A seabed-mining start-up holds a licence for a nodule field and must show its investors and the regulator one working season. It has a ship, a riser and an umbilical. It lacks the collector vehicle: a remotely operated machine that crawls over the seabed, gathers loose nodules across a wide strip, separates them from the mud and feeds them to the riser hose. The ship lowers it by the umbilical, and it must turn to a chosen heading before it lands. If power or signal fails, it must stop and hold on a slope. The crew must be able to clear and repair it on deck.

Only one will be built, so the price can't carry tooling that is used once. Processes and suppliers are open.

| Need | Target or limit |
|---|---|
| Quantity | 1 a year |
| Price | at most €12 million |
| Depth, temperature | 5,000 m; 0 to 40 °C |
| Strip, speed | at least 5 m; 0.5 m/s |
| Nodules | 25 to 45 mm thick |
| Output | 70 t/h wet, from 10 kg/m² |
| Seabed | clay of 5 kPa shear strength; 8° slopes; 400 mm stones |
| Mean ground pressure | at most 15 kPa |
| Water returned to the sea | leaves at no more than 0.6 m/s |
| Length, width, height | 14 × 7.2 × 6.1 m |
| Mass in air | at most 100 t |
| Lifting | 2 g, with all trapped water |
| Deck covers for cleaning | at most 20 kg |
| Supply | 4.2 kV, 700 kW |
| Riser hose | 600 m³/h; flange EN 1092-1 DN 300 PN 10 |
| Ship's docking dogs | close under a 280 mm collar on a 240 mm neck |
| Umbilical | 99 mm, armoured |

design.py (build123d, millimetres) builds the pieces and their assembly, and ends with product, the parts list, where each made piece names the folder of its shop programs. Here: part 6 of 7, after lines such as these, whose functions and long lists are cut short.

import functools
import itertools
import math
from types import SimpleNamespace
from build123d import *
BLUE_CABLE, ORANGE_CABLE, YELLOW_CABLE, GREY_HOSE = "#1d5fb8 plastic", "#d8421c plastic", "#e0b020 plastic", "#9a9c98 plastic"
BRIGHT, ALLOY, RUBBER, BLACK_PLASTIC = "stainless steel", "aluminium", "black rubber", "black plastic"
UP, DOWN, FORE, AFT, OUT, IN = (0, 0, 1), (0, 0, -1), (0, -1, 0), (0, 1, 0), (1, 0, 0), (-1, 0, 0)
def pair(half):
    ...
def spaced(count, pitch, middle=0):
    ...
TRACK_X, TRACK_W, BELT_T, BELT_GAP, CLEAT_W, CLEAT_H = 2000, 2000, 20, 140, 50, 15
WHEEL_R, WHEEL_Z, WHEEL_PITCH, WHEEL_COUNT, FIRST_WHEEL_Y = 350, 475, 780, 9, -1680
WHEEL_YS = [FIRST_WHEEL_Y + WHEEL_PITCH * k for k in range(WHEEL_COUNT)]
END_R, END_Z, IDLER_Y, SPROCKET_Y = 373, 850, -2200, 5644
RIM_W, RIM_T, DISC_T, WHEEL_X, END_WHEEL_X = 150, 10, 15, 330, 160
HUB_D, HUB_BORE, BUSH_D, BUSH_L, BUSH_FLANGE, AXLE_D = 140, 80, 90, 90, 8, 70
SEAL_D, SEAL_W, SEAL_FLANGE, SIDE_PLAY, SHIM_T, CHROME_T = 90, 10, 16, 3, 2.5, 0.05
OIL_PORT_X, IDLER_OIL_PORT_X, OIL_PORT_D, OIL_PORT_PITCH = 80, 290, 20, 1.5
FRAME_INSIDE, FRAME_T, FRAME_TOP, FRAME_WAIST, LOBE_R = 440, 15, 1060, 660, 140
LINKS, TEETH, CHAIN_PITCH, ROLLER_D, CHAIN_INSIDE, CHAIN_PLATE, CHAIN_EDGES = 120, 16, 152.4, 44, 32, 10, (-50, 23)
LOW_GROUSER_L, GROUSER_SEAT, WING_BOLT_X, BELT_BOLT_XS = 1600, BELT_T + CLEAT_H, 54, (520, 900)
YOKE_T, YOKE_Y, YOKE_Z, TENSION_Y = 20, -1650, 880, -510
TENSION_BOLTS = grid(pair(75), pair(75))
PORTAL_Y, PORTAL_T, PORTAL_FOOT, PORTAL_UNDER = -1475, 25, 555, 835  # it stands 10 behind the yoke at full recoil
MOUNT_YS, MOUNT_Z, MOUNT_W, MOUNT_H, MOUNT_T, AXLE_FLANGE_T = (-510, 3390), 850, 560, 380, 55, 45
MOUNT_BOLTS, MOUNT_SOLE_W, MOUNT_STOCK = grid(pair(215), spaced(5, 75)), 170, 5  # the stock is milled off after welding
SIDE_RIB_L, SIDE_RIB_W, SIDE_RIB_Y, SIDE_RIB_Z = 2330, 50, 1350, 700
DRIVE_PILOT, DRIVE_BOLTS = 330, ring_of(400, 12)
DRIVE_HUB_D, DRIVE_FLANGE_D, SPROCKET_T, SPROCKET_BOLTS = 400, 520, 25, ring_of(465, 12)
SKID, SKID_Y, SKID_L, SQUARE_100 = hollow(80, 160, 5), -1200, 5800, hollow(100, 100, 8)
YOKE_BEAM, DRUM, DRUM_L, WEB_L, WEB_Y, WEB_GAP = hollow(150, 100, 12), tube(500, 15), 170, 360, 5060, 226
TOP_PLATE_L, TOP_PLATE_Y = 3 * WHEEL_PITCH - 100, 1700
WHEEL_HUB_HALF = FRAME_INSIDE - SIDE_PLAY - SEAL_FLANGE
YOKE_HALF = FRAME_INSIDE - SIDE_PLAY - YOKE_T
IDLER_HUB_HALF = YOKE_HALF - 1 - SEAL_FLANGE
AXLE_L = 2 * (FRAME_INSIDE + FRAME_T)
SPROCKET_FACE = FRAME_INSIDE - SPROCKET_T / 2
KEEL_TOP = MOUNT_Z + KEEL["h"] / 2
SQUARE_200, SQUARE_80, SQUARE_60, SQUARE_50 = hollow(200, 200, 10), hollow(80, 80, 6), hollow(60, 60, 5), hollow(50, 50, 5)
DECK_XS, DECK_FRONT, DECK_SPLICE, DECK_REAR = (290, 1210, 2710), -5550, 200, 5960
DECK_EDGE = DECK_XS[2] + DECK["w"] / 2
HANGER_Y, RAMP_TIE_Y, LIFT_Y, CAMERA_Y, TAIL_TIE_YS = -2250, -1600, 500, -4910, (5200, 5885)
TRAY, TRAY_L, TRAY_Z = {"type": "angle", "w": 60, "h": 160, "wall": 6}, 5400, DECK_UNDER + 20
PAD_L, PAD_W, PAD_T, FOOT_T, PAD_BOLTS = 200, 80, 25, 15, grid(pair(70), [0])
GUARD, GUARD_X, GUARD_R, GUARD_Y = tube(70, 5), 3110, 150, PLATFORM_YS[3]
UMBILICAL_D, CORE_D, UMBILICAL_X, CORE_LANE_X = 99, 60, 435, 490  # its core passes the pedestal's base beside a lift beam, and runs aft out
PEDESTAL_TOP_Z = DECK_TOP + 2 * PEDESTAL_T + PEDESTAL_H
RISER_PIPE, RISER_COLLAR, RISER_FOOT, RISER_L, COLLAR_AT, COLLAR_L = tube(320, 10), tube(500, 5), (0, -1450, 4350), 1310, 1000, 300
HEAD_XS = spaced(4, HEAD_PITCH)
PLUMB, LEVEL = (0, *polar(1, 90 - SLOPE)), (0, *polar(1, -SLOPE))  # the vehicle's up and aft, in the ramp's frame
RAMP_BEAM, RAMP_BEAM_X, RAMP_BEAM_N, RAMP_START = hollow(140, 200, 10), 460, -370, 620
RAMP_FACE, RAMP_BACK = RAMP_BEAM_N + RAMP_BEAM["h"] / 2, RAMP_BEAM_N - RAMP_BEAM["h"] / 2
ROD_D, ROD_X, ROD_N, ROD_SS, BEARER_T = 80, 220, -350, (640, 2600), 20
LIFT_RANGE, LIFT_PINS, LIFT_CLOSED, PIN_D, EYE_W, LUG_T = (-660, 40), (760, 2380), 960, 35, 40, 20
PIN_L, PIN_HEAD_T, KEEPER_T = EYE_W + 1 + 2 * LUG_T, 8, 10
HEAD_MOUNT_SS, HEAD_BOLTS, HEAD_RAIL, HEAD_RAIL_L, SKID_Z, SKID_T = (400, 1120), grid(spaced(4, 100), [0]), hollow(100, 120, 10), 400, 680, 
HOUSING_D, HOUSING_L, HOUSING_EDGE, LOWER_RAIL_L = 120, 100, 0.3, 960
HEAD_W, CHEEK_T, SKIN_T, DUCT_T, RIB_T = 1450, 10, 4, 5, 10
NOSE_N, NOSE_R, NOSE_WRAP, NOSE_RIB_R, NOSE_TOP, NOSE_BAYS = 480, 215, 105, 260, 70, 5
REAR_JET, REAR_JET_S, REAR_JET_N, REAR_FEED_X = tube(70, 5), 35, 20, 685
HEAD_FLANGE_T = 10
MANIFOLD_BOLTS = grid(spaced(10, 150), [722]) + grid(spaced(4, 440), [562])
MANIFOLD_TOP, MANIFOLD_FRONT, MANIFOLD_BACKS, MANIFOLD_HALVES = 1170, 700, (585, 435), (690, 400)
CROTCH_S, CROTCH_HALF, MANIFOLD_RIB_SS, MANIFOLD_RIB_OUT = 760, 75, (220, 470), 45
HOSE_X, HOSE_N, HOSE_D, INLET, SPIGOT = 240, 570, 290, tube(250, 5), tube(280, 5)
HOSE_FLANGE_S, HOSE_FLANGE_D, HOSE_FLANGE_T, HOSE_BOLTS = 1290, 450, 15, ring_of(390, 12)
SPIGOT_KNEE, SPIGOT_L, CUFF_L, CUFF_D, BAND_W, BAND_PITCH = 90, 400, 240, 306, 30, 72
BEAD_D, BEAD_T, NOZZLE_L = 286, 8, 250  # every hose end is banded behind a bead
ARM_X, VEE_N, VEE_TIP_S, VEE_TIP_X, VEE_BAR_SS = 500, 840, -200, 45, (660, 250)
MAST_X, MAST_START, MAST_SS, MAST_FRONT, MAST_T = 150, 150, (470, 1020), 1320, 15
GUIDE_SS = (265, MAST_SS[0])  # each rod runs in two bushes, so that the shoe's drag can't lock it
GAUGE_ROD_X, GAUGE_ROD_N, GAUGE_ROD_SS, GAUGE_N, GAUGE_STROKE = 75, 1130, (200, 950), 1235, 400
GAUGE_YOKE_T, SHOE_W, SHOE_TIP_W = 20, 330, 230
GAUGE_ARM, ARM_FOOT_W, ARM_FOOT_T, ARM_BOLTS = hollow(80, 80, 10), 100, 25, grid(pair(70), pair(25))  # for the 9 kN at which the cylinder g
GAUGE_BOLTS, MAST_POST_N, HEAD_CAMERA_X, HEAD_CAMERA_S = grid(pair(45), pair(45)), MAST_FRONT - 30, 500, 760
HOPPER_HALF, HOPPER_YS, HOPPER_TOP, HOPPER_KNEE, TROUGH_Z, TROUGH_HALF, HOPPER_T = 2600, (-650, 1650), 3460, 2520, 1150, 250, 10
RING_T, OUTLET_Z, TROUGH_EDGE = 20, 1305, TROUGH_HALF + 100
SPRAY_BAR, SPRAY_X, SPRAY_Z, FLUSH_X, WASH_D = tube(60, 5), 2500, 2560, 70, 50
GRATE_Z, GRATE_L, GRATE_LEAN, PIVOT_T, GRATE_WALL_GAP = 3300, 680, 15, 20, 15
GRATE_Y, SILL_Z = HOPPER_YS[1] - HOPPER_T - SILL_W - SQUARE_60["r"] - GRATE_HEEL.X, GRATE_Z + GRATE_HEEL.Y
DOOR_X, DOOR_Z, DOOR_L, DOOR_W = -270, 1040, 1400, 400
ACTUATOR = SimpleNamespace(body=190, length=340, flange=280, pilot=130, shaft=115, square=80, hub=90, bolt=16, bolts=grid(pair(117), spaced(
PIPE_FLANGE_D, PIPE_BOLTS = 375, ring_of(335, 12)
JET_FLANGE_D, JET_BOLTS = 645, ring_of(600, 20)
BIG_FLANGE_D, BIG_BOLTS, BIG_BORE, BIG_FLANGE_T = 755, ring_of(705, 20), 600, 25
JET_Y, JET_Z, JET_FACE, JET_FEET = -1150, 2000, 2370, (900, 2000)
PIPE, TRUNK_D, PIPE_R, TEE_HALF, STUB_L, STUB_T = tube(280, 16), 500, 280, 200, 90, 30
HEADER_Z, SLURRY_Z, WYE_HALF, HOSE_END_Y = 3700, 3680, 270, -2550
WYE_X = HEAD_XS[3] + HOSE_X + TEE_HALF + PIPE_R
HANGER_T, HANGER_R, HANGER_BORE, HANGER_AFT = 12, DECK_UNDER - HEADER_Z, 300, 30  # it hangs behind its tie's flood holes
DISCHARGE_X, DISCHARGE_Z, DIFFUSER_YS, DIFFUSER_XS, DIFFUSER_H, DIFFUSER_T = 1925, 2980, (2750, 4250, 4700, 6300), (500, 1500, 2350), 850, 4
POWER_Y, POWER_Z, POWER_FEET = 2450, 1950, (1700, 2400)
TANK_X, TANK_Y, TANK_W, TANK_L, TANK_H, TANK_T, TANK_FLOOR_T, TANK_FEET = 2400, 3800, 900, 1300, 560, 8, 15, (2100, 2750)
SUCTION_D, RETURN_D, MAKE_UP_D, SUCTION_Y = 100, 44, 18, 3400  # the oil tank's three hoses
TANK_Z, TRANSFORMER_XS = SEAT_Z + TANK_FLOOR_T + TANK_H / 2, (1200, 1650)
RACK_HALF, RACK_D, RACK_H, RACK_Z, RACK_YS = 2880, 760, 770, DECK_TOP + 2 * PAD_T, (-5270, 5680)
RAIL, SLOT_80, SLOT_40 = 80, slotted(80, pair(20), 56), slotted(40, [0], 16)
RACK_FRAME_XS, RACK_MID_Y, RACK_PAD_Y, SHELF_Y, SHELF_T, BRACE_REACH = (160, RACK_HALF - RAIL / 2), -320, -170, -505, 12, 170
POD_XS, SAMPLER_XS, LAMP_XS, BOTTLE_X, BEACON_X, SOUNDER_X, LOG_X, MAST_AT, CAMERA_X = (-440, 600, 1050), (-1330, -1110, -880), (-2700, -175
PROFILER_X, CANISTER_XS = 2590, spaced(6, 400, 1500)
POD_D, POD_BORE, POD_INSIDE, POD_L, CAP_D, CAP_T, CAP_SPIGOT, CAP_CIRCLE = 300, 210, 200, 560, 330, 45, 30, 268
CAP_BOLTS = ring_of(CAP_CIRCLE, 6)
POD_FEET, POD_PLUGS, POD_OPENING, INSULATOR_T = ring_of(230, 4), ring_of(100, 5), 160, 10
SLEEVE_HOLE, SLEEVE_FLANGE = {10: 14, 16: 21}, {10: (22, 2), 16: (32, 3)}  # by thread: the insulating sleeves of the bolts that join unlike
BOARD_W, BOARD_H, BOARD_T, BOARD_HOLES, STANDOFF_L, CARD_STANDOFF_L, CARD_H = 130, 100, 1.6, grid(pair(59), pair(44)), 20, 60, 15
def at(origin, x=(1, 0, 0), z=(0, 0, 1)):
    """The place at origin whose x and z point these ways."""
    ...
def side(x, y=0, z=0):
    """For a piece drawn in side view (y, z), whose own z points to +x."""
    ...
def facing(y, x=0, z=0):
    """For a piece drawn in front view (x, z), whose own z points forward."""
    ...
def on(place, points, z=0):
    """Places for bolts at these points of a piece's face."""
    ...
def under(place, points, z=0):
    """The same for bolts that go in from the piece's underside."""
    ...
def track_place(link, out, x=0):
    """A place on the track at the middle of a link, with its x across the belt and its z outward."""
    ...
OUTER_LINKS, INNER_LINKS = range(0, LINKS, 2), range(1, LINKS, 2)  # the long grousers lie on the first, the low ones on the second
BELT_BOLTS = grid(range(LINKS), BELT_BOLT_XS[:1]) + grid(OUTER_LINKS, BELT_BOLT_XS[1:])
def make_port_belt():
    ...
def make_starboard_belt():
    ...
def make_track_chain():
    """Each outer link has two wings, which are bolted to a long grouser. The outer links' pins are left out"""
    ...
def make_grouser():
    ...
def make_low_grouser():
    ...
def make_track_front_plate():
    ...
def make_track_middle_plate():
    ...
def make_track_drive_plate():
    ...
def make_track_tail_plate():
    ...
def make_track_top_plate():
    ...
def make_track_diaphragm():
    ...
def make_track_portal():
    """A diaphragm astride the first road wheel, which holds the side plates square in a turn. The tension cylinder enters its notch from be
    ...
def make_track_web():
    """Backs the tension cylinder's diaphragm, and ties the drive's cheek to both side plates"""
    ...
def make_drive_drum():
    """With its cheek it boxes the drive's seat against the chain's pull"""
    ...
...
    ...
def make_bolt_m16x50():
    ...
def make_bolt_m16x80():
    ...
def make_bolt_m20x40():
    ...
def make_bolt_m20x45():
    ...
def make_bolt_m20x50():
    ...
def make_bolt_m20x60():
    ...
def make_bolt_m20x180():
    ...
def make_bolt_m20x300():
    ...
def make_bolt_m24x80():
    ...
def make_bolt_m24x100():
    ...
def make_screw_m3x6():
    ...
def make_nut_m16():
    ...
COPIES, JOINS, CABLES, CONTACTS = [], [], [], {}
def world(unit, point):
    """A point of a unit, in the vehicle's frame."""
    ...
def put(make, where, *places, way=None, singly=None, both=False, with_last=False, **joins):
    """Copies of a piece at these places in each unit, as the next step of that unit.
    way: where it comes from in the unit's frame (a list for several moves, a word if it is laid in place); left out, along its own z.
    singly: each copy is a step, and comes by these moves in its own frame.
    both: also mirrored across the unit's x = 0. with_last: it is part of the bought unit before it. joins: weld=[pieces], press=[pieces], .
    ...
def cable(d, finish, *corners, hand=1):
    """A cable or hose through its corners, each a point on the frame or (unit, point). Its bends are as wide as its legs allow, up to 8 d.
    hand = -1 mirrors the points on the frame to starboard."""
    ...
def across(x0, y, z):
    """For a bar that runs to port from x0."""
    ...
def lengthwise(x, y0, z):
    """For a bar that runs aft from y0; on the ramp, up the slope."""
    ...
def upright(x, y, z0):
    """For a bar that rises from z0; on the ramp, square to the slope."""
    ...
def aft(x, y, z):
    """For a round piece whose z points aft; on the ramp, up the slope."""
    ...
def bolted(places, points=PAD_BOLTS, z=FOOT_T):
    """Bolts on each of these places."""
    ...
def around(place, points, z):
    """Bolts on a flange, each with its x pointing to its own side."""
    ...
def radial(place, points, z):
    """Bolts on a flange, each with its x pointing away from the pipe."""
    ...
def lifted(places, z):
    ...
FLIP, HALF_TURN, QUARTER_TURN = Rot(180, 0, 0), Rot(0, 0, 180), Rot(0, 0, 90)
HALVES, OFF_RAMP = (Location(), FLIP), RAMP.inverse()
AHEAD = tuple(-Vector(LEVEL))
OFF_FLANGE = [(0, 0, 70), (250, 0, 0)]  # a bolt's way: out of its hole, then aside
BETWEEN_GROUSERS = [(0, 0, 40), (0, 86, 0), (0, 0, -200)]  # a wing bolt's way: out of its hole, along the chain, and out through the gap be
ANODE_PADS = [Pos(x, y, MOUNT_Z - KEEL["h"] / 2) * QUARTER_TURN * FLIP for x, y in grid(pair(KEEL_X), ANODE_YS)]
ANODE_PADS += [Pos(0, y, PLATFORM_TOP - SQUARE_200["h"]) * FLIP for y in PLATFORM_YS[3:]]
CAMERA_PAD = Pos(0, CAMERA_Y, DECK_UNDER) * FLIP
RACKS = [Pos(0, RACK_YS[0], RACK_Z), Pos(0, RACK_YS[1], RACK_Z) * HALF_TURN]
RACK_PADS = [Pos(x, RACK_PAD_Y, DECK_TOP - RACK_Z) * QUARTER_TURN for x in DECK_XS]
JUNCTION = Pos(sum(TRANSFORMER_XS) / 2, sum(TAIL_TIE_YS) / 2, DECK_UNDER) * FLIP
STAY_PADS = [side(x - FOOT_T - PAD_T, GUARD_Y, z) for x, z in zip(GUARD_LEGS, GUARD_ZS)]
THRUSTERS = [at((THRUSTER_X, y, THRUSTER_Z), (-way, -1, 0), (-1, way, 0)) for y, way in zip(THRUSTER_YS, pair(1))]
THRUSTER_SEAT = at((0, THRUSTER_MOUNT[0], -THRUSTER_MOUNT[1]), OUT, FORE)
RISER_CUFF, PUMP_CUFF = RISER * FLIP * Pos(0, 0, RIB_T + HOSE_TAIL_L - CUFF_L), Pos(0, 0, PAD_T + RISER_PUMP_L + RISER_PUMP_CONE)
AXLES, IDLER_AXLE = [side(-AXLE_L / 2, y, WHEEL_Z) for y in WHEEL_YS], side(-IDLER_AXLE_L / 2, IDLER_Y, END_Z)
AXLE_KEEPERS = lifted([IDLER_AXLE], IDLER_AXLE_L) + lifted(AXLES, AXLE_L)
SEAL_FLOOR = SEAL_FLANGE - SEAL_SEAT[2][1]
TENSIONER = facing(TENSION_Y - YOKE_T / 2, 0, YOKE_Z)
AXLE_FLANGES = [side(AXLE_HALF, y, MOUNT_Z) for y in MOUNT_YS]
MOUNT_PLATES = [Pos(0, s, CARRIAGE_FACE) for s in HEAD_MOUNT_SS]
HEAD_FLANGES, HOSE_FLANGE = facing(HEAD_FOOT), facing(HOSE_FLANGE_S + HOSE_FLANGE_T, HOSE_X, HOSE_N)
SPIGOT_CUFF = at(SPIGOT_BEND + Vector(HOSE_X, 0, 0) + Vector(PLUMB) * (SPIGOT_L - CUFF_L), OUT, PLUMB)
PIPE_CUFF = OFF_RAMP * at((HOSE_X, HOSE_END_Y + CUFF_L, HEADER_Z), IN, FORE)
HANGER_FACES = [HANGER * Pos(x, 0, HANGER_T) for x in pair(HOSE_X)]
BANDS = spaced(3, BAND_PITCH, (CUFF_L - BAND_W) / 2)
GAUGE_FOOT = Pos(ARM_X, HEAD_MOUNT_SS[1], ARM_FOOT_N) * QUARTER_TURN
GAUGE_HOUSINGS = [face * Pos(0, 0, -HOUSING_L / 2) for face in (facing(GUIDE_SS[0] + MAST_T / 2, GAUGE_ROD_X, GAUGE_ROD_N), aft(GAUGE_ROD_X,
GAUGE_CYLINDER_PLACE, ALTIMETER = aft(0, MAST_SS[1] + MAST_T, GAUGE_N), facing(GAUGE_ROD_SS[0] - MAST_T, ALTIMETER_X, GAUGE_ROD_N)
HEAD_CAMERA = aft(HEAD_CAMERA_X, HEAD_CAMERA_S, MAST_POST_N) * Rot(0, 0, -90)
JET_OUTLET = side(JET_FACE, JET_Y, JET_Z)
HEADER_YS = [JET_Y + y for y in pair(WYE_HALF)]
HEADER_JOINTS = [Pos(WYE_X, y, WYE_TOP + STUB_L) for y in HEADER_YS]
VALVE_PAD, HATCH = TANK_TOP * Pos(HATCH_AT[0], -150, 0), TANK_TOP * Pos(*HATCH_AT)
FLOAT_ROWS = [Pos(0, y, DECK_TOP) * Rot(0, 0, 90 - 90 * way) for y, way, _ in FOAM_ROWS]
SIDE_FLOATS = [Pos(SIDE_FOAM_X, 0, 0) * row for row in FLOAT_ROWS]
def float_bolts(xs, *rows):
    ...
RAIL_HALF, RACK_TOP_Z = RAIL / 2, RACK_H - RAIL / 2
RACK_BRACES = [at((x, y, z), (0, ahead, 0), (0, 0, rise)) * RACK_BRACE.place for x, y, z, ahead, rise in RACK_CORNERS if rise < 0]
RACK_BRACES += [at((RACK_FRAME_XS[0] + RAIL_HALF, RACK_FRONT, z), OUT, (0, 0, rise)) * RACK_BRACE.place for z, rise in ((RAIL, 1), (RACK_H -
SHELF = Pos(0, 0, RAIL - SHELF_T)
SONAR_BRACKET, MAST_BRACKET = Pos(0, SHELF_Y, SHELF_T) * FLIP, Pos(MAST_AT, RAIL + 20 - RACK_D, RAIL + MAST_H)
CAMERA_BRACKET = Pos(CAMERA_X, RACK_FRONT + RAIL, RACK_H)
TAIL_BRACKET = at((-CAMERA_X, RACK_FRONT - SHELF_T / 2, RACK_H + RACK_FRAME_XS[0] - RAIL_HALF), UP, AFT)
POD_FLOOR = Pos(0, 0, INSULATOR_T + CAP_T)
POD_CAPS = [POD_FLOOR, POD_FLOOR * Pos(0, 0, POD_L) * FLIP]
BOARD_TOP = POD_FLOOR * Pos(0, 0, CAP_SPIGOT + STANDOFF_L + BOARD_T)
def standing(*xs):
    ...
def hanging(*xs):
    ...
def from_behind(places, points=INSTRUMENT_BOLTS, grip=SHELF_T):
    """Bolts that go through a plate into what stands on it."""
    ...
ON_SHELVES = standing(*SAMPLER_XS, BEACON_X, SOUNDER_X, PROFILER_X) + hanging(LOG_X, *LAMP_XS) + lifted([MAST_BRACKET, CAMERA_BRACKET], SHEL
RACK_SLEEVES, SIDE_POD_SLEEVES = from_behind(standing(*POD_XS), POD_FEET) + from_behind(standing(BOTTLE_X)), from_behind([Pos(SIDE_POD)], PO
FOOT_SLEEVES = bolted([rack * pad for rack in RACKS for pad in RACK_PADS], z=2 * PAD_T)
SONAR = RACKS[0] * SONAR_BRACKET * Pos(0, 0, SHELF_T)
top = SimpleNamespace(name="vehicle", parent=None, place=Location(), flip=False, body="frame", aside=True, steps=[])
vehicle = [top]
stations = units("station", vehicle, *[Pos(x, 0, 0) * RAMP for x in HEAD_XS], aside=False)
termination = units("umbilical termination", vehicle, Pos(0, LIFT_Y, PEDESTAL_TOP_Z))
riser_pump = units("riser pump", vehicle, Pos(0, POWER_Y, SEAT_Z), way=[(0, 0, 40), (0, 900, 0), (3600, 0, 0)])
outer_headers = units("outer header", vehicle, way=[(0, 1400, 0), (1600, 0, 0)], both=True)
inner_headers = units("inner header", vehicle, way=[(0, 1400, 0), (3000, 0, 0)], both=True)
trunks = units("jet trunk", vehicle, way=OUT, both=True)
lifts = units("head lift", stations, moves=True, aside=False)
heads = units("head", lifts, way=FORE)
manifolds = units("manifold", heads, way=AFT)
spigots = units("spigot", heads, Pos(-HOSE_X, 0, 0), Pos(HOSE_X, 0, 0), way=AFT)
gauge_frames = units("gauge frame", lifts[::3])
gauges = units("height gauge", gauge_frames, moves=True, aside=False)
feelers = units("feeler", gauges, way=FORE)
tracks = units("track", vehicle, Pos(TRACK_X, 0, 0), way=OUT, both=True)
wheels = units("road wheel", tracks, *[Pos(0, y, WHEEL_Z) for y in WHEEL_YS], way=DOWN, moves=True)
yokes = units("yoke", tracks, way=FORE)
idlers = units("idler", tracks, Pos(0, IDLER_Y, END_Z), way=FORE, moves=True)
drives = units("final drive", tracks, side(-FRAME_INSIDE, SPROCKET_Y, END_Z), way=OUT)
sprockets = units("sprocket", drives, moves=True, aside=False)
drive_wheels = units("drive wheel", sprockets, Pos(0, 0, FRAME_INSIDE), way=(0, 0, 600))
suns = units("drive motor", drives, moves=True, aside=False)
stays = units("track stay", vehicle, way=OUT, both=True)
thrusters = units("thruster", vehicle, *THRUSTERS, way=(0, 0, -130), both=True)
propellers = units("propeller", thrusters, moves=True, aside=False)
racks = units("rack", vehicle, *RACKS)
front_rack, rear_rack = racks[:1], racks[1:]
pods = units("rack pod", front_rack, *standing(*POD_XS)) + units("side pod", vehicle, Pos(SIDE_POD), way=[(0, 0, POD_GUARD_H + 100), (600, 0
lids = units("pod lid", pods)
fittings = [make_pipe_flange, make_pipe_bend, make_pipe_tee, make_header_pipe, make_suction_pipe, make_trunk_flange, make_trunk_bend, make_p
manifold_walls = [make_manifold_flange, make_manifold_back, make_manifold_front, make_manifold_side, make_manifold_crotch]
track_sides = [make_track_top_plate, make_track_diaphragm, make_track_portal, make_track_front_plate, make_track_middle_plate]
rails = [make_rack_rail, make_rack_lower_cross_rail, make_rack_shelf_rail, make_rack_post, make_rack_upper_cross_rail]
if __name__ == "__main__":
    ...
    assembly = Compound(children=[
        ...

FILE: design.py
        *put(make_manifold_front, manifolds, Pos(0, 0, MANIFOLD_FRONT - DUCT_T), weld=[*manifold_walls, make_manifold_short_vane, make_manifold_long_vane]),  # Manifold front
        *put(make_manifold_lower_rib, manifolds, facing(MANIFOLD_RIB_SS[0] + FOOT_T), way=UP, weld=[make_manifold_front]),  # Manifold lower rib
        *put(make_manifold_upper_rib, manifolds, facing(MANIFOLD_RIB_SS[1] + FOOT_T), way=UP, weld=[make_manifold_front]),  # Manifold upper rib
        *put(make_manifold_cap, manifolds, aft(HOSE_X, MANIFOLD_TOP, HOSE_N), both=True, weld=manifold_walls),  # Manifold cap
        *put(make_manifold_inlet, manifolds, lengthwise(HOSE_X, MANIFOLD_TOP + HEAD_FLANGE_T, HOSE_N), way=AFT, both=True, weld=[make_manifold_cap]),  # Manifold inlet
        *put(make_inlet_flange, manifolds, aft(HOSE_X, HOSE_FLANGE_S - HOSE_FLANGE_T, HOSE_N), both=True, weld=[make_manifold_inlet]),  # Inlet flange
        *put(make_bolt_m10x20, heads, *under(HEAD_FLANGES, MANIFOLD_BOLTS)),  # Bolt M10x20, thread lock
        *put(make_spigot_flange, spigots, aft(0, HOSE_FLANGE_S, HOSE_N)),  # Spigot flange
        *put(make_spigot_foot, spigots, SPIGOT_FOOT.place, way=AFT, weld=[make_spigot_flange]),  # Spigot foot
        *put(make_spigot_tail, spigots, SPIGOT_TAIL.place, way=AFT, weld=[make_spigot_foot]),  # Spigot tail
        *put(make_hose_bead, spigots, Pos(-HOSE_X, 0, 0) * SPIGOT_CUFF * Pos(0, 0, CUFF_L - BEAD_T), weld=[make_spigot_tail]),  # Hose bead
        *put(make_bolt_m12x30, heads, *under(HOSE_FLANGE, HOSE_BOLTS), singly=[UP], both=True),  # Bolt M12x30, thread lock
        *put(make_bolt_m16x40, lifts, *from_behind(MOUNT_PLATES[:1], HEAD_BOLTS, 0), way=(0, 0, -220)),  # Bolt M16x40, thread lock
        *put(make_bolt_m16x40, lifts, *from_behind(MOUNT_PLATES[1:], HEAD_BOLTS, 0), way=[(0, 0, -70), Vector(PLUMB) * -120, Vector(AHEAD) * 200]),  # Bolt M16x40, thread lock

        *put(make_gauge_arm_foot, gauge_frames, GAUGE_FOOT, both=True),  # Gauge arm foot
        *put(make_gauge_arm, gauge_frames, upright(ARM_X, HEAD_MOUNT_SS[1], ARM_FOOT_N + ARM_FOOT_T), way=UP, both=True, weld=[make_gauge_arm_foot]),  # Gauge arm
        *put(make_vee_leg, gauge_frames, VEE_LEG.place, both=True, weld=[make_gauge_arm]),  # Vee leg
        *put(make_vee_upper_bar, gauge_frames, VEE_BARS[0].place, weld=[make_vee_leg]),  # Vee upper bar
        *put(make_vee_lower_bar, gauge_frames, VEE_BARS[1].place, weld=[make_vee_leg]),  # Vee lower bar
        *put(make_vee_tip, gauge_frames, facing(VEE_TIP_S, 0, VEE_N), weld=[make_vee_leg]),  # Vee tip
        *put(make_mast_rail, gauge_frames, lengthwise(MAST_X, MAST_START, VEE_FACE + SQUARE_60["h"] / 2), both=True, weld=[make_vee_upper_bar, make_vee_lower_bar]),  # Mast rail
        *put(make_mast_guide_plate, gauge_frames, *[facing(s + MAST_T) for s in GUIDE_SS], way=UP, weld=[make_mast_rail]),  # Mast guide plate
        *put(make_mast_top_plate, gauge_frames, facing(MAST_SS[1] + MAST_T), way=AFT, weld=[make_mast_rail]),  # Mast top plate
        *put(make_mast_post, gauge_frames, lengthwise(MAST_X, MAST_SS[0] + MAST_T, MAST_POST_N), both=True, weld=[make_mast_guide_plate, make_mast_top_plate]),  # Mast post
        *put(make_mast_short_post, gauge_frames, lengthwise(MAST_X, GUIDE_SS[0] + MAST_T, MAST_POST_N), both=True, weld=[make_mast_guide_plate]),  # Mast short post
        *put(make_camera_arm, gauge_frames[1:], aft(HEAD_CAMERA_X, HEAD_CAMERA_S - SHELF_T, MAST_POST_N), way=OUT, weld=[make_mast_post]),  # Camera arm
        *put(make_bush_housing, gauge_frames, *GAUGE_HOUSINGS, both=True, weld=[make_mast_guide_plate]),  # Bush housing
        *put(make_gauge_bush, gauge_frames, *lifted(GAUGE_HOUSINGS, HOUSING_L), both=True, press=[make_bush_housing], snap=[make_bush_housing]),  # Gauge bush
        *put(make_gauge_foot, feelers, facing(GAUGE_ROD_SS[0])),  # Gauge foot
        *put(make_gauge_shoe, feelers, GAUGE_SHOE.place, way=FORE, weld=[make_gauge_foot]),  # Gauge shoe
        *put(make_altimeter, feelers, ALTIMETER),  # Altimeter
        *put(make_bolt_m10x30, feelers, *from_behind([ALTIMETER], grip=MAST_T)),  # Bolt M10x30, thread lock
        *put(make_gauge_rod, feelers, aft(GAUGE_ROD_X, GAUGE_ROD_SS[0], GAUGE_ROD_N), both=True),  # Gauge rod
        *put(make_bolt_m20x45, feelers, facing(GAUGE_ROD_SS[0] - MAST_T, GAUGE_ROD_X, GAUGE_ROD_N), both=True),  # Bolt M20x45, thread lock
        *put(make_gauge_yoke, gauges, facing(GAUGE_ROD_SS[1] + GAUGE_YOKE_T), way=(0, 0, 300)),  # Gauge yoke
        *put(make_bolt_m20x45, gauges, aft(GAUGE_ROD_X, GAUGE_ROD_SS[1] + GAUGE_YOKE_T, GAUGE_ROD_N), way=(0, 150, 0), both=True),  # Bolt M20x45, thread lock
        *put(make_gauge_cylinder_barrel, gauge_frames, GAUGE_CYLINDER_PLACE),  # Gauge cylinder barrel
        *put(make_gauge_cylinder_rod, gauges, GAUGE_CYLINDER_PLACE, with_last=True),  # Gauge cylinder rod
        *put(make_bolt_m12x30, gauge_frames, *on(GAUGE_CYLINDER_PLACE, GAUGE_BOLTS, MAST_T)),  # Bolt M12x30, thread lock
        *put(make_camera, gauge_frames[1:], HEAD_CAMERA),  # Camera
        *put(make_bolt_m10x25, gauge_frames[1:], *from_behind([HEAD_CAMERA])),  # Bolt M10x25, thread lock
        *put(make_bolt_m16x45, lifts[::3], *on(GAUGE_FOOT, ARM_BOLTS, ARM_FOOT_T), both=True),  # Bolt M16x45, thread lock

        *put(make_pipe_flange, outer_headers, HEADER_JOINTS[0]),  # Pipe flange
        *put(make_pipe_bend, outer_headers, HEADER_JOINTS[0] * Pos(0, 0, STUB_L) * HALF_TURN, weld=fittings),  # Pipe bend
        *put(make_pipe_tee, outer_headers, facing(HEADER_YS[0], HEAD_XS[3] + HOSE_X, HEADER_Z), way=IN, weld=fittings),  # Pipe tee
        *put(make_pipe_bend, outer_headers, at((HEAD_XS[3] - HOSE_X + PIPE_R, HEADER_YS[0], HEADER_Z), FORE, IN), weld=fittings),  # Pipe bend
        *put(make_outer_hose_pipe, outer_headers, *[lengthwise(HEAD_XS[3] + x, HOSE_END_Y + NOZZLE_L, HEADER_Z) for x in pair(HOSE_X)], way=FORE, weld=fittings),  # Outer hose pipe
        *put(make_hose_nozzle, outer_headers, *[facing(HOSE_END_Y + NOZZLE_L, HEAD_XS[3] + x, HEADER_Z) for x in pair(HOSE_X)], weld=[make_outer_hose_pipe]),  # Hose nozzle
        *put(make_pipe_flange, inner_headers, HEADER_JOINTS[1]),  # Pipe flange
        *put(make_pipe_bend, inner_headers, HEADER_JOINTS[1] * Pos(0, 0, STUB_L) * HALF_TURN, weld=fittings),  # Pipe bend
        *put(make_header_pipe, inner_headers, across(HEAD_XS[2] + HOSE_X + TEE_HALF, HEADER_YS[1], HEADER_Z), way=IN, weld=fittings),  # Header pipe
        *put(make_pipe_tee, inner_headers, facing(HEADER_YS[1], HEAD_XS[2] + HOSE_X, HEADER_Z), way=IN, weld=fittings),  # Pipe tee
        *put(make_pipe_bend, inner_headers, at((HEAD_XS[2] - HOSE_X + PIPE_R, HEADER_YS[1], HEADER_Z), FORE, IN), weld=fittings),  # Pipe bend

        *put(make_inner_hose_pipe, inner_headers, *[lengthwise(HEAD_XS[2] + x, HOSE_END_Y + NOZZLE_L, HEADER_Z) for x in pair(HOSE_X)], way=FORE, weld=fittings),  # Inner hose pipe
        *put(make_hose_nozzle, inner_headers, *[facing(HOSE_END_Y + NOZZLE_L, HEAD_XS[2] + x, HEADER_Z) for x in pair(HOSE_X)], weld=[make_inner_hose_pipe]),  # Hose nozzle
        *put(make_trunk_flange, trunks, JET_OUTLET),  # Trunk flange
        *put(make_trunk_bend, trunks, JET_OUTLET * Pos(0, 0, TRUNK_STUB) * QUARTER_TURN, weld=fittings),  # Trunk bend
        *put(make_pipe_wye, trunks, Pos(WYE_X, JET_Y, JET_Z + TRUNK_D) * QUARTER_TURN, weld=fittings),  # Pipe wye
        *put(make_pipe_flange, trunks, *[joint * FLIP for joint in HEADER_JOINTS], way=UP, weld=[make_pipe_wye]),  # Pipe flange
        *put(make_bolt_m20x60, vehicle, *around(JET_OUTLET, JET_BOLTS, STUB_T), singly=OFF_FLANGE, both=True),  # Bolt M20x60, thread lock
        *put(make_bolt_m16x80, vehicle, *[bolt for place in HEADER_JOINTS for bolt in radial(place, PIPE_BOLTS, STUB_T)], singly=[(0, 0, 90), (90, 0, 0), (0, 0, 45)], both=True),  # Bolt M16x80, thread lock
        *put(make_nut_m16, vehicle, *[nut for place in HEADER_JOINTS for nut in radial(place * FLIP, PIPE_BOLTS, STUB_T)], singly=[(0, 0, 30), (80, 0, 0), (0, 0, 130)], both=True),  # Nut M16
        *put(make_hose_cuff, lifts, SPIGOT_CUFF, both=True, press=[make_spigot_tail]),  # Hose cuff
        *put(make_pipe_half_collar, stations, *[face * half for face in HANGER_FACES for half in (Location(), HALF_TURN)], singly=[(0, 0, 120), (40, 0, 0), (0, 0, 250)]),  # Pipe half collar
        *put(make_bolt_m12x25, stations, *bolted(HANGER_FACES, PIPE_BOLTS, HANGER_T), way=Vector(AHEAD) * 450),  # Bolt M12x25, thread lock
        *put(make_hose_cuff, stations, PIPE_CUFF, both=True, press=[make_hose_nozzle]),  # Hose cuff
        *put(make_hose_clamp, lifts, *[SPIGOT_CUFF * Pos(0, 0, z) for z in BANDS], way=Vector(PLUMB) * CUFF_L, both=True, clamp=[make_hose_cuff]),  # Hose clamp
        *put(make_hose_clamp, stations, *[PIPE_CUFF * Pos(0, 0, z) for z in BANDS], way=Vector(AHEAD) * CUFF_L, both=True, clamp=[make_hose_cuff]),  # Hose clamp

        *put(make_track_top_plate, tracks, *[Pos(0, y, FRAME_TOP - FRAME_T) for y in spaced(3, TOP_PLATE_L, TOP_PLATE_Y)], weld=track_sides),  # Track top plate
        *put(make_track_diaphragm, tracks, *[facing(y + YOKE_T / 2) for y in sorted({*MOUNT_YS, *(y + WHEEL_PITCH / 2 for y in WHEEL_YS[1:-1:2])})], way=DOWN, weld=track_sides),  # Track diaphragm
        *put(make_track_portal, tracks, facing(PORTAL_Y), way=DOWN, weld=track_sides),  # Track portal
        *put(make_track_front_plate, tracks, side(FRAME_INSIDE), both=True, weld=track_sides),  # Track front plate
        *put(make_track_middle_plate, tracks, side(FRAME_INSIDE), both=True, weld=track_sides),  # Track middle plate
        *put(make_track_drive_plate, tracks, side(-AXLE_L / 2), way=IN, weld=track_sides),  # Track drive plate
        *put(make_track_tail_plate, tracks, side(FRAME_INSIDE), weld=track_sides),  # Track tail plate
        *put(make_track_web, tracks, Pos(0, TENSION_Y + (YOKE_T + WEB_L) / 2, YOKE_Z - FRAME_T / 2), way=DOWN, weld=track_sides),  # Track web
        *put(make_track_mount_sole, tracks, *[Pos(0, y, FRAME_WAIST) for y in MOUNT_YS], way=DOWN, weld=[*track_sides, make_track_drive_plate, make_track_tail_plate]),  # Track mount sole
        *put(make_track_web, tracks, *[Pos(0, WEB_Y, z) for z in spaced(2, WEB_GAP + FRAME_T, END_Z - FRAME_T / 2)], way=AFT, weld=[make_track_drive_plate, make_track_tail_plate]),  # Track web
        *put(make_drive_drum, tracks, across(-FRAME_INSIDE, SPROCKET_Y, END_Z), way=OUT, weld=[make_track_drive_plate]),  # Drive drum
        *put(make_drive_cheek, tracks, side(DRUM_L - FRAME_INSIDE, SPROCKET_Y, END_Z), way=AFT, weld=[make_drive_drum, make_track_web]),  # Drive cheek
        *put(make_track_mount_pad, tracks, *[side(-AXLE_L / 2, y, MOUNT_Z) * FLIP for y in MOUNT_YS], way=IN, weld=[*track_sides, make_track_drive_plate]),  # Track mount pad
        *put(make_track_side_rib, tracks, *[lengthwise((AXLE_L + SIDE_RIB_W) / 2, y, SIDE_RIB_Z) for y in spaced(3, SIDE_RIB_L, SIDE_RIB_Y)], way=OUT, weld=[*track_sides, make_track_tail_plate]),  # Track side rib
        *put(make_pad, tracks, Pos(-TRACK_X, 0, 0) * STAY_PADS[1], weld=track_sides),  # Pad
        *put(make_belt_skid, tracks, lengthwise(WHEEL_X, SKID_Y, FRAME_TOP + SKID["h"] / 2), both=True, weld=track_sides),  # Belt skid
        *put(make_tension_cylinder, tracks, TENSIONER, way=[(0, -120, 0), (0, 0, -700)]),  # Tension cylinder
        *put(make_bolt_m16x45, tracks, *on(TENSIONER, [(x, z) for x, z in TENSION_BOLTS if x > 0], 25), way=[(0, -120, 0), (30, 0, 0), (0, 0, -700)], both=True),  # Bolt M16x45, thread lock
        *put(make_yoke_beam, yokes, across(-YOKE_HALF, YOKE_Y, YOKE_Z)),  # Yoke beam
        *put(make_yoke_cheek, yokes, side(YOKE_HALF), both=True, weld=[make_yoke_beam]),  # Yoke cheek
        *put(make_bolt_m20x180, tracks, facing(YOKE_Y - YOKE_BEAM["w"] / 2, 0, YOKE_Z)),  # Bolt M20x180, thread lock
        *put(make_idler_hub, idlers, side(-IDLER_HUB_HALF)),  # Idler hub
        *put(make_idler_chain_disc, idlers, side(-SPROCKET_T / 2), way=(500, 0, 0), weld=[make_idler_hub]),  # Idler chain disc
        *put(make_idler_disc, idlers, side(END_WHEEL_X - DISC_T / 2), way=(300, 0, 0), both=True, weld=[make_idler_hub]),  # Idler disc
        *put(make_idler_rim, idlers, side(END_WHEEL_X - RIM_W / 2), way=(400, 0, 0), both=True, weld=[make_idler_disc]),  # Idler rim
        *put(make_wheel_bush, idlers, side(IDLER_HUB_HALF), both=True, press=[make_idler_hub]),  # Wheel bush
        *put(make_wheel_seal, idlers, side(IDLER_HUB_HALF + SEAL_FLOOR + SEAL_W) * FLIP, way=OUT, both=True, press=[make_wheel_bush]),  # Wheel seal
        *put(make_hub_compensator, idlers, aft(IDLER_OIL_PORT_X, HUB_D / 2, 0)),  # Hub compensator
        *put(make_wheel_hub, wheels, side(-WHEEL_HUB_HALF)),  # Wheel hub
        *put(make_wheel_disc, wheels, side(WHEEL_X - DISC_T / 2), way=(150, 0, 0), both=True, weld=[make_wheel_hub]),  # Wheel disc
        *put(make_wheel_rim, wheels, side(WHEEL_X - RIM_W / 2), way=(200, 0, 0), both=True, weld=[make_wheel_disc]),  # Wheel rim
        *put(make_wheel_bush, wheels, side(WHEEL_HUB_HALF), both=True, press=[make_wheel_hub]),  # Wheel bush
        *put(make_wheel_seal, wheels, side(WHEEL_HUB_HALF + SEAL_FLOOR + SEAL_W) * FLIP, way=OUT, both=True, press=[make_wheel_bush]),  # Wheel seal
        *put(make_hub_compensator, wheels, aft(OIL_PORT_X, HUB_D / 2, 0)),  # Hub compensator
        *put(make_idler_axle, tracks, IDLER_AXLE),  # Idler axle
        *put(make_axle_shim, tracks, side(AXLE_L / 2, IDLER_Y, END_Z), way=OUT, both=True),  # Axle shim
        *put(make_axle_shim, tracks, *[side(FRAME_INSIDE - SHIM_T, y, WHEEL_Z) for y in WHEEL_YS], way=DOWN, both=True),  # Axle shim
        *put(make_wheel_axle, tracks, *AXLES),  # Wheel axle
        *put(make_axle_keeper, tracks, *AXLE_KEEPERS, both=True),  # Axle keeper
        *put(make_bolt_m20x40, tracks, *lifted(AXLE_KEEPERS, KEEPER_T), both=True),  # Bolt M20x40, thread lock
        *put(make_drive_spindle, drives),  # Drive spindle
        *put(make_drive_motor, drives, with_last=True),  # Drive motor
        *put(make_drive_brake, drives, with_last=True),  # Drive brake
        *put(make_drive_planets, drives, with_last=True),  # Drive planets
        *put(make_drive_bearing, drives, Pos(0, 0, 340) * FLIP, Pos(0, 0, 500), with_last=True),  # Drive bearing
        *put(make_drive_face_seal, drives, with_last=True),  # Drive face seal
        *put(make_drive_sun_shaft, suns, with_last=True),  # Drive sun shaft
        *put(make_drive_hub, sprockets, with_last=True),  # Drive hub
        *put(make_sprocket, drive_wheels, Pos(0, 0, -SPROCKET_T / 2)),  # Sprocket
        *put(make_belt_drum, drive_wheels, *[half * upright(0, 0, SPROCKET_T / 2) for half in HALVES], singly=[OUT], weld=[make_sprocket]),  # Belt drum
        *put(make_belt_drum_disc, drive_wheels, *lifted(HALVES, END_WHEEL_X - DISC_T / 2), weld=[make_belt_drum]),  # Belt drum disc
        *put(make_idler_rim, drive_wheels, *lifted(HALVES, END_WHEEL_X - RIM_W / 2), weld=[make_belt_drum_disc]),  # Idler rim
        *put(make_bolt_m20x60, sprockets, *on(Location(), SPROCKET_BOLTS, SPROCKET_FACE + SPROCKET_T)),  # Bolt M20x60, thread lock
        *put(make_bolt_m20x50, tracks, *under(side(-AXLE_L / 2, SPROCKET_Y, END_Z), DRIVE_BOLTS)),  # Bolt M20x50, thread lock
        *put(make_track_chain, tracks, way="wound"),  # Track chain
        *put(make_port_belt, tracks, with_last=True),  # Port belt
        *put(make_starboard_belt, tracks, with_last=True),  # Starboard belt
        *put(make_grouser, tracks, *[track_place(k, GROUSER_SEAT, -TRACK_W / 2) for k in OUTER_LINKS], way=OUT),  # Grouser
        *put(make_low_grouser, tracks, *[track_place(k, GROUSER_SEAT, -LOW_GROUSER_L / 2) for k in INNER_LINKS], way=OUT),  # Low grouser
        *put(make_bolt_m12x55, tracks, *[track_place(k, 0, x) * FLIP for k, x in BELT_BOLTS], both=True),  # Bolt M12x55, thread lock
        *put(make_bolt_m12x30, tracks, *[track_place(k, GROUSER_SEAT - CHAIN_PLATE, WING_BOLT_X) * FLIP for k in OUTER_LINKS], singly=BETWEEN_GROUSERS, both=True),  # Bolt M12x30, thread lock
        *put(make_bolt_m24x80, vehicle, *from_behind(AXLE_FLANGES, MOUNT_BOLTS, 0), way=[(-570, 0, 0), (0, 0, -400)], both=True),  # Bolt M24x80, thread lock
        *put(make_track_stay, stays, Pos(0, GUARD_Y, 0)),  # Track stay
        *put(make_foot, stays, *lifted(STAY_PADS, PAD_T), way=IN, weld=[make_track_stay]),  # Foot
        *put(make_bolt_m16x35, vehicle, *bolted(lifted(STAY_PADS, PAD_T)), both=True),  # Bolt M16x35, thread lock

        *put(make_low_side_float, vehicle, SIDE_FLOATS[0], SIDE_FLOATS[7], both=True),  # Low side float
        *put(make_low_centre_float, vehicle, FLOAT_ROWS[0], FLOAT_ROWS[7]),  # Low centre float
        *put(make_high_side_float, vehicle, SIDE_FLOATS[1], SIDE_FLOATS[5], both=True),  # High side float
        *put(make_high_centre_float, vehicle, FLOAT_ROWS[2], FLOAT_ROWS[6]),  # High centre float
        *put(make_middle_float, vehicle, SIDE_FLOATS[4], both=True),  # Middle float
        *put(make_trim_float, vehicle, SIDE_FLOATS[3]),  # Trim float
        *put(make_bolt_m20x300, vehicle, *float_bolts(DECK_XS[1:], 0, 1, 4, 5, 7), *float_bolts(DECK_XS[:1], 0, 2, 6, 7), singly=[UP], both=True),  # Bolt M20x300, thread lock
        *put(make_bolt_m20x300, vehicle, *float_bolts(DECK_XS[1:], 3), singly=[UP]),  # Bolt M20x300, thread lock
        *put(make_junction_box, vehicle, JUNCTION * Pos(0, 0, PAD_T), way=AFT),  # Junction box
        *put(make_bolt_m20x45, vehicle, *on(JUNCTION, TRANSFORMER_BOLTS, 2 * PAD_T)),  # Bolt M20x45, thread lock
        *put(make_thruster_motor, thrusters),  # Thruster motor
        *put(make_thruster_nozzle, thrusters, with_last=True),  # Thruster nozzle
        *put(make_thruster_propeller, propellers, with_last=True),  # Thruster propeller
        *put(make_bolt_m16x35, vehicle, *[bolt for place in THRUSTERS for bolt in around(place * THRUSTER_SEAT, PAD_BOLTS, FOOT_T)], singly=[(0, 0, 120), (80, 0, 0)], both=True),  # Bolt M16x35, thread lock
        *put(make_pan_tilt_camera, vehicle, CAMERA_PAD * Pos(0, 0, PAD_T)),  # Pan tilt camera
        *put(make_bolt_m16x35, vehicle, *bolted([CAMERA_PAD * Pos(0, 0, PAD_T)])),  # Bolt M16x35, thread lock
        *put(make_anode, vehicle, *lifted(ANODE_PADS, PAD_T)),  # Anode
        *put(make_bolt_m16x35, vehicle, *bolted(lifted(ANODE_PADS, PAD_T)), way=(0, 0, -130)),  # Bolt M16x35, thread lock

        *put(make_rack_insulator, vehicle, *[rack * pad for rack in RACKS for pad in lifted(RACK_PADS, PAD_T)], both=True),  # Rack insulator
        *put(make_rack_rail, racks, *[across(-RACK_HALF, y, RAIL_HALF) for y in (-RAIL_HALF, RACK_FRONT)]),  # Rack rail
        *put(make_rack_lower_cross_rail, racks, *[lengthwise(x, RAIL - RACK_D, RAIL_HALF) for x in RACK_FRAME_XS], both=True, weld=rails),  # Rack lower cross rail
        *put(make_rack_shelf_rail, racks, across(RACK_FRAME_XS[0] + RAIL_HALF, RACK_MID_Y, RAIL_HALF), both=True, weld=rails),  # Rack shelf rail
        *put(make_rack_foot, racks, *[Pos(x, 0, 5 - PAD_T) for x in DECK_XS], way=DOWN, both=True, weld=[make_rack_rail, make_rack_shelf_rail]),  # Rack foot
        *put(make_starboard_shelf, front_rack, SHELF, weld=rails),  # Starboard shelf
        *put(make_port_shelf, front_rack, SHELF, weld=rails),  # Port shelf
        *put(make_canister_shelf, rear_rack, SHELF, both=True, weld=rails),  # Canister shelf
        *put(make_rack_post, racks, *[upright(x, y, RAIL) for x in RACK_FRAME_XS for y in (-RAIL_HALF, RACK_FRONT)], way=UP, both=True, weld=[make_rack_rail]),  # Rack post
        *put(make_rack_rail, racks, across(-RACK_HALF, RACK_FRONT, RACK_TOP_Z), weld=rails),  # Rack rail
        *put(make_rack_upper_cross_rail, racks, *[lengthwise(x, RAIL - RACK_D, RACK_TOP_Z) for x in RACK_FRAME_XS], both=True, weld=rails),  # Rack upper cross rail
        *put(make_rack_brace, racks, *RACK_BRACES[:-2], way=OUT, both=True, weld=rails),  # Rack brace
        *put(make_rack_brace, racks, *RACK_BRACES[-2:], way=FORE, both=True, weld=rails),  # Rack brace
        *put(make_rack_mast, front_rack, MAST_BRACKET * upright(0, 0, -MAST_H), way=UP, weld=[make_rack_rail]),  # Rack mast
        *put(make_rack_bracket, front_rack, SONAR_BRACKET, MAST_BRACKET, CAMERA_BRACKET, weld=[*rails, make_rack_mast]),  # Rack bracket
        *put(make_rack_bracket, rear_rack, TAIL_BRACKET, way=UP, weld=rails),  # Rack bracket
        *put(make_bottle_insulator, front_rack, *standing(BOTTLE_X)),  # Bottle insulator
        *put(make_navigation_unit, front_rack, *lifted(standing(BOTTLE_X), INSULATOR_T)),  # Navigation unit
        *put(make_water_sampler, front_rack, *standing(*SAMPLER_XS)),  # Water sampler
        *put(make_transponder, front_rack, *standing(BEACON_X)),  # Transponder
        *put(make_scanning_sonar, front_rack, *standing(SOUNDER_X)),  # Scanning sonar
        *put(make_current_profiler, front_rack, *standing(PROFILER_X), way=FORE),  # Current profiler
        *put(make_doppler_log, front_rack, *hanging(LOG_X)),  # Doppler log
        *put(make_lamp, front_rack, *hanging(*LAMP_XS)),  # Lamp
        *put(make_flasher, front_rack, MAST_BRACKET * Pos(0, 0, SHELF_T)),  # Flasher
        *put(make_camera, front_rack, CAMERA_BRACKET * Pos(0, 0, SHELF_T)),  # Camera
        *put(make_bolt_m10x25, front_rack, *from_behind(ON_SHELVES)),  # Bolt M10x25, thread lock
        *put(make_compensator, rear_rack, *hanging(*CANISTER_XS), both=True),  # Compensator
        *put(make_bolt_m10x25, rear_rack, *from_behind(hanging(*CANISTER_XS)), both=True),  # Bolt M10x25, thread lock
        *put(make_transponder, rear_rack, TAIL_BRACKET * Pos(0, 0, SHELF_T)),  # Transponder
        *put(make_bolt_m10x25, rear_rack, *from_behind([TAIL_BRACKET], grip=0)),  # Bolt M10x25, thread lock
        *put(make_pod_base, pods, POD_FLOOR),  # Pod base
        *put(make_pod_inlet, pods, *under(POD_FLOOR, POD_PLUGS[:1], -CAP_T)),  # Pod inlet
        *put(make_pod_connector, pods, *under(POD_FLOOR, POD_PLUGS[1:], -CAP_T)),  # Pod connector
        *put(make_board_standoff, pods, *on(POD_FLOOR, BOARD_HOLES, CAP_SPIGOT)),  # Board standoff
        *put(make_pod_board, pods, BOARD_TOP * Pos(0, 0, -BOARD_T)),  # Pod board
        *put(make_card_standoff, pods, *on(BOARD_TOP, BOARD_HOLES)),  # Card standoff
        *put(make_multiplexer_card, pods, BOARD_TOP * Pos(0, 0, CARD_STANDOFF_L)),  # Multiplexer card
        *put(make_screw_m3x6, pods, *on(BOARD_TOP, BOARD_HOLES, CARD_STANDOFF_L + BOARD_T)),  # Screw M3x6, thread lock
        *put(make_pod_seal, pods, POD_CAPS[0] * Pos(0, 0, POD_SEAL_Z), way=(0, 0, 80)),  # Pod seal
        *put(make_pod_tube, pods, POD_FLOOR),  # Pod tube
        *put(make_pod_lid, lids, POD_CAPS[1]),  # Pod lid
        *put(make_pod_seal, lids, POD_CAPS[1] * Pos(0, 0, POD_SEAL_Z), way=(0, 0, -80)),  # Pod seal
        *put(make_bolt_m8x60, pods, *from_behind(POD_CAPS, CAP_BOLTS, CAP_T)),  # Bolt M8x60, thread lock
        *put(make_vent_plug, pods, *under(POD_CAPS[1], [(0, 0)], -CAP_T)),  # Vent plug
        *put(make_pod_insulator, pods, way=(0, 0, -120)),  # Pod insulator
        *put(make_insulating_sleeve_m10, front_rack, *RACK_SLEEVES),  # Insulating sleeve M10
        *put(make_bolt_m10x40, front_rack, *lifted(RACK_SLEEVES, SLEEVE_FLANGE[10][1])),  # Bolt M10x40, thread lock
        *put(make_insulating_sleeve_m10, vehicle, *SIDE_POD_SLEEVES, both=True),  # Insulating sleeve M10
        *put(make_bolt_m10x40, vehicle, *lifted(SIDE_POD_SLEEVES, SLEEVE_FLANGE[10][1]), both=True),  # Bolt M10x40, thread lock
        *put(make_insulating_sleeve_m16, vehicle, *FOOT_SLEEVES, both=True),  # Insulating sleeve M16
        *put(make_bolt_m16x50, vehicle, *lifted(FOOT_SLEEVES, SLEEVE_FLANGE[16][1]), both=True),  # Bolt M16x50, thread lock
        *put(make_multibeam_sonar, vehicle, SONAR, way=[(0, 0, -10), (0, -700, 0)]),  # Multibeam sonar
        *put(make_bolt_m10x25, vehicle, *from_behind([SONAR])),  # Bolt M10x25, thread lock
        *put(make_latch_bullet, termination),  # Latch bullet
        *put(make_armour_plug, termination, Pos(0, 0, -BULLET_ROOT), way="poured", glue=[make_latch_bullet]),  # Armour plug
        *put(make_bolt_m24x100, vehicle, *on(termination[0].place, BULLET_BOLTS, BULLET_FLANGE_T)),  # Bolt M24x100, thread lock
    ])

    # Water: jet hoses to the heads, feed hoses to the rear jets, and the slurry hose to the riser coupling
    # Each jet hose is 2600 long, and needs 2450 with its head right down; raised, it takes up the rest in its arch.
    # They are convoluted, and the slurry hose has a moulded bend over its pump. All are drawn smooth
    # Hose fittings, cable glands, clips and moulded Y splices are left out
    for station, lift in zip(stations, lifts):
        for x in pair(HOSE_X):
            spigot = tuple((SPIGOT_CUFF * Pos(x - HOSE_X, 0, CUFF_L)).position)
            across_deck, y, z = world(lift, spigot)
            bow, crest = [lift.body, [across_deck, y - 250, z + 760], UP], [lift.body, [across_deck, y + 320, HEADER_Z + 160], AFT]
            jet_hose = [[lift.body, [across_deck, y, z], UP], bow, crest, ["frame", [across_deck, HOSE_END_Y, HEADER_Z], AFT]]
            parts = [(GREY_HOSE, jet_hose[:2]), (RUBBER, jet_hose[1:])] if lift is lifts[-1] else [(RUBBER, jet_hose)]
            CABLES.extend({"d": HOSE_D, "finish": finish, "through": through} for finish, through in parts)
        tap = MANIFOLD_SIDE.place * Pos(*REAR_FEED_AT)
        for hand in pair(1):
            feed = [tuple(tap.position), tuple((tap * Pos(0, 0, -125)).position), (REAR_FEED_X, 520, REAR_JET_N), (REAR_FEED_X, NOSE_TOP, REAR_JET_N)]
            cable(30, RUBBER, *[(lift, (hand * x, s, n)) for x, s, n in feed])
    # Each jet pump also feeds a spray bar and a flushing jet in the hopper
    tap_x, casing = JET_FACE - 80, JET_BORE / 2 + 20
    for hand in pair(1):
        cable(WASH_D - 2, RUBBER, (tap_x, JET_Y, JET_Z + casing), (tap_x, JET_Y, SPRAY_Z), (SPRAY_X, JET_Y + 280, SPRAY_Z), (SPRAY_X, HOPPER_YS[0], SPRAY_Z), hand=hand)
        cable(WASH_D - 2, RUBBER, (tap_x, JET_Y, JET_Z - casing), (tap_x, JET_Y, 1520), (500, JET_Y, 1520), (FLUSH_X, JET_Y, OUTLET_Z), (FLUSH_X, HOPPER_YS[0], OUTLET_Z), hand=hand)
    cable(HOSE_D, RUBBER, (riser_pump[0], (PUMP_CUFF * Pos(0, 0, CUFF_L)).position), (0, POWER_Y, SLURRY_Z), (0, RISER_FOOT[1] + RISER_FOOT[2] - SLURRY_Z, SLURRY_Z),
          (top, (RISER_CUFF * Pos(0, 0, CUFF_L)).position))

    # 4.2 kV: the umbilical to the junction box, and from there to each motor
    box_x, box_y = JUNCTION.position.X, JUNCTION.position.Y
    # The umbilical's length to the ship is left out
    socket = [(0, LIFT_Y, PEDESTAL_TOP_Z + z) for z in (BULLET_H, SOCKET_L - BULLET_ROOT)]
    cable(UMBILICAL_D, YELLOW_CABLE, *socket)
    cable(CORE_D, YELLOW_CABLE, socket[1], (0, LIFT_Y, 4600), (UMBILICAL_X, LIFT_Y, 4420), (UMBILICAL_X, LIFT_Y, 3800), (CORE_LANE_X, LIFT_Y + 600, 3800),
          (CORE_LANE_X, box_y, 3800), (box_x - 350, box_y, 3800))
    feeders = [[(DISCHARGE_X, 2200, 3620), (DISCHARGE_X, 2200, DISCHARGE_Z + BIG_BORE / 2 + 20)],
               [(2650, 3000, 3620), (2650, POWER_Y, 3620), (2650, POWER_Y, POWER_Z + 225)],
               [(1500, 1500, 3510), (1500, JET_Y, 3510), (1500, JET_Y, JET_Z + JET_BORE / 2 + 20)]]
    for k, ((x, y, z), *rest) in enumerate(feeders):
        outlet, lane = box_x + (100, 250, -100)[k], 3700 - 50 * k
        cable(36, ORANGE_CABLE, (outlet, box_y - 295, 3560), (outlet, 4500, 3560), (x, y + 900, z), (x, y, z), *rest)
        cable(36, ORANGE_CABLE, (box_x - 250, box_y - 295, lane), (box_x - 250, 4950, lane), (-x, 4950, lane), (-x, y + 900, z), *[(-x, y, z) for x, y, z in [(x, y, z), *rest]])
    cable(36, ORANGE_CABLE, (box_x - 250, box_y - 295, 3520), (box_x - 250, 4500, 3520), (620, POWER_Y, 3520), (620, POWER_Y, 2500), (RISER_BORE / 2 + 20, POWER_Y, 2500))

    # Oil: from each tank through its pump to its valve pack, in pairs to every cylinder, motor and actuator of that side, and back through the filter
    pack_x, pack_y, pack_z = VALVE_PAD.position + Vector(0, 0, PAD_T + FOOT_T + 170)
    tray = lambda lane, y: (DECK_EDGE + 21 + 26 * (lane % 2), y, TRAY_Z + 21 + 26 * (lane // 2))
    into_tray = lambda lane, y: [(DECK_EDGE + 170, y, TRAY_Z - 150), (DECK_EDGE + 170, y, tray(lane, y)[2]), tray(lane, y - 450)]
    port = lambda k, block=-1: [(pack_x - 105 + 42 * (k % 6), pack_y + 200 * block - 90 + 60 * (k // 6), pack_z + rise) for rise in (0, 300)]
    for hand, sided_stations, sided_lifts, sided_thrusters in ((1, stations[2:], lifts[2:], thrusters[:2]), (-1, stations[1::-1], lifts[1::-1], thrusters[2:])):
        pump_x, outer = POWER_END - POWER_L - 270, sided_lifts[1]
        cable(SUCTION_D - 2, RUBBER, (TANK_X - TANK_W / 2, SUCTION_Y, POWER_Z), (pump_x, SUCTION_Y, POWER_Z), (pump_x, POWER_Y + 120, POWER_Z), hand=hand)
        cable(36, RUBBER, (pump_x, POWER_Y, POWER_Z + 120), (pump_x, POWER_Y, pack_z - 90), (pack_x, 2950, pack_z - 90), (pack_x, pack_y - 350, pack_z - 90), hand=hand)
        cable(RETURN_D, RUBBER, (pack_x, pack_y + 350, pack_z - 90), (pack_x, HATCH.position.Y - FILTER_D / 2, pack_z - 90), hand=hand)
        for k, offset in enumerate(pair(25)):
            cable(32, RUBBER, (pack_x + 140, pack_y + 250 + offset, pack_z - 90), (2940 - offset, pack_y + 250 + offset, pack_z - 90), (2940 - offset, 4900 + offset, pack_z - 90),
                  (2940 - offset, 4900 + offset, 1500), (850, 4900 + offset, 1500), (850, SPROCKET_Y + offset, END_Z), (TRACK_X - FRAME_INSIDE - 380, SPROCKET_Y + offset, END_Z), hand=hand)
            window, lane = WHEEL_YS[0] + WHEEL_PITCH / 2 + offset, 925 + offset / 2
            cable(14, RUBBER, (pack_x + 140, pack_y + 150 + offset, pack_z - 140), (2900 - offset / 2, pack_y + 150 + offset, pack_z - 140), (2900 - offset / 2, 4780 + offset, pack_z - 140),
                  (2900 - offset / 2, 4780 + offset, 1500), (lane, 4780 + offset, 1500), (lane, 4780 + offset, KEEL_TOP + 20), (lane, window, KEEL_TOP + 20), (1200, window, YOKE_Z),
                  (TRACK_X - 62, window, YOKE_Z), hand=hand)
            for j, station in enumerate(sided_stations):
                s, lane, aside = LIFT_PINS[0] + LIFT_PORTS[k], (1340, 1660)[j] + offset, 1 + 1.6 * offset
                cable(20, RUBBER, *port(2 * j + k)[:1], (*port(2 * j + k)[0][:2], 3480 + 25 * (2 * j + k)), (lane, 2900, 3510), (lane, -1880, 3510), (lane, -1880, 2330),
                      (station, (aside, 2000, -580)), (station, (0, s, -580 + 40 * k)), (station, (0, s, ROD_N - 68)), hand=hand)
            cable(14, RUBBER, *port(4 + k), *into_tray(k, 3300 - 40 * k), tray(k, -2600), (2900 + offset, -2900, tray(k, 0)[2]), (2880 + offset, -3200, 3700), (2880 + offset, -3200, 2300), (2880 + offset, -3650, 1750),
                  (outer, (hand * 590, 1230 + offset, 700)), (outer, (hand * 260, 1300 + 330 * k, GAUGE_N - 130)), (outer, (hand * 200, 1085 + 500 * k, GAUGE_N)),
                  (outer, (hand * (42 + 8 * k), 1085 + 500 * k, GAUGE_N)), hand=hand)
            cable(24, RUBBER, *port(10 + k), *into_tray(2 + k, 3450 - 40 * k), tray(2 + k, -3500), (2920 + offset, -3850, tray(2 + k, 0)[2]), (2930 + offset, -4150, 3480),
                  (sided_thrusters[0], (offset, -120, -760)), (sided_thrusters[0], (offset, 0, -620)), (sided_thrusters[0], (offset, 0, -480)), hand=hand)
            cable(24, RUBBER, *port(4 + k, 1), (2950 + offset, 4700, 3300), (sided_thrusters[1], (-offset, 0, -700)), (sided_thrusters[1], (-offset, 0, -480)), hand=hand)
        # Of each side's six compensators, the innermost tops up the final drive's gear case, the next the junction box, and the other four the tank
        row, nipple, cheek = RACK_YS[1] - SHELF_Y, RACK_Z + RAIL - SHELF_T - 560, DIFFUSER_XS[0] - 20
        gear_case = [(TRACK_X - AXLE_L / 2 - 15, SPROCKET_Y + y, END_Z) for y in (280, 130)]
        cable(MAKE_UP_D, RUBBER, (CANISTER_XS[0], row, nipple), (CANISTER_XS[0], row, 3450), (cheek, gear_case[0][1], 3100), (cheek, *gear_case[0][1:]), *gear_case, hand=hand)
        gland = [(box_x - 270 + 30 * hand, y, 3500 + 30 * hand) for y in (row, box_y + 295)]
        cable(MAKE_UP_D, RUBBER, (hand * CANISTER_XS[1], row, nipple), (hand * CANISTER_XS[1], *gland[0][1:]), *gland)
        cable(MAKE_UP_D, RUBBER, (TANK_X, TANK_Y + TANK_L / 2 - TANK_T, TANK_Z), (TANK_X, 5100, TANK_Z), (2500, 5980 - RACK_D / 2, 2500), (2500, row, 3300),
              (CANISTER_XS[-1], row, nipple), hand=hand)
        for inner, outer in itertools.pairwise(CANISTER_XS[2:]):
            cable(MAKE_UP_D, RUBBER, (inner + 25, row, nipple + 25), (outer - 25, row, nipple + 25), hand=hand)
    for k, offset in enumerate(pair(40)):
        for hand in pair(1):
            cable(14, RUBBER, *port(8 + k), (2800 + offset, 1900, 2950), (2800 + offset, GRATE_Y, 2950), (2800 + offset, GRATE_Y, GRATE_Z - ACTUATOR.body / 2), hand=hand)
        cable(14, RUBBER, *port(6 + k)[:1], (*port(6 + k)[0][:2], pack_z + 60), (1000, 3150 + offset, pack_z + 60), (500, 3150 + offset, 1200), (-DOOR_X, 1450 + offset, 780),
              (-DOOR_X, 1450 + offset, DOOR_Z - ACTUATOR.body / 2), hand=-1)

    # 24 V and data: the junction box feeds the five pods; the side pods work the valve packs, the rack pods the instruments
    plug = lambda pod, k, drop: [(pod, (*POD_PLUGS[k], INSULATOR_T - 95 - z)) for z in (0, drop)]
    down_ramp = lambda station, hand, lane: [(station, (hand * (x + lane), s, n)) for x, s, n in
                                             ((480, 1850, RAMP_BACK - 10), (480, 1050, RAMP_BACK - 10), (555, 880, RAMP_BACK - 10), (545, 720, RAMP_BEAM_N), (610, 700, 100))]
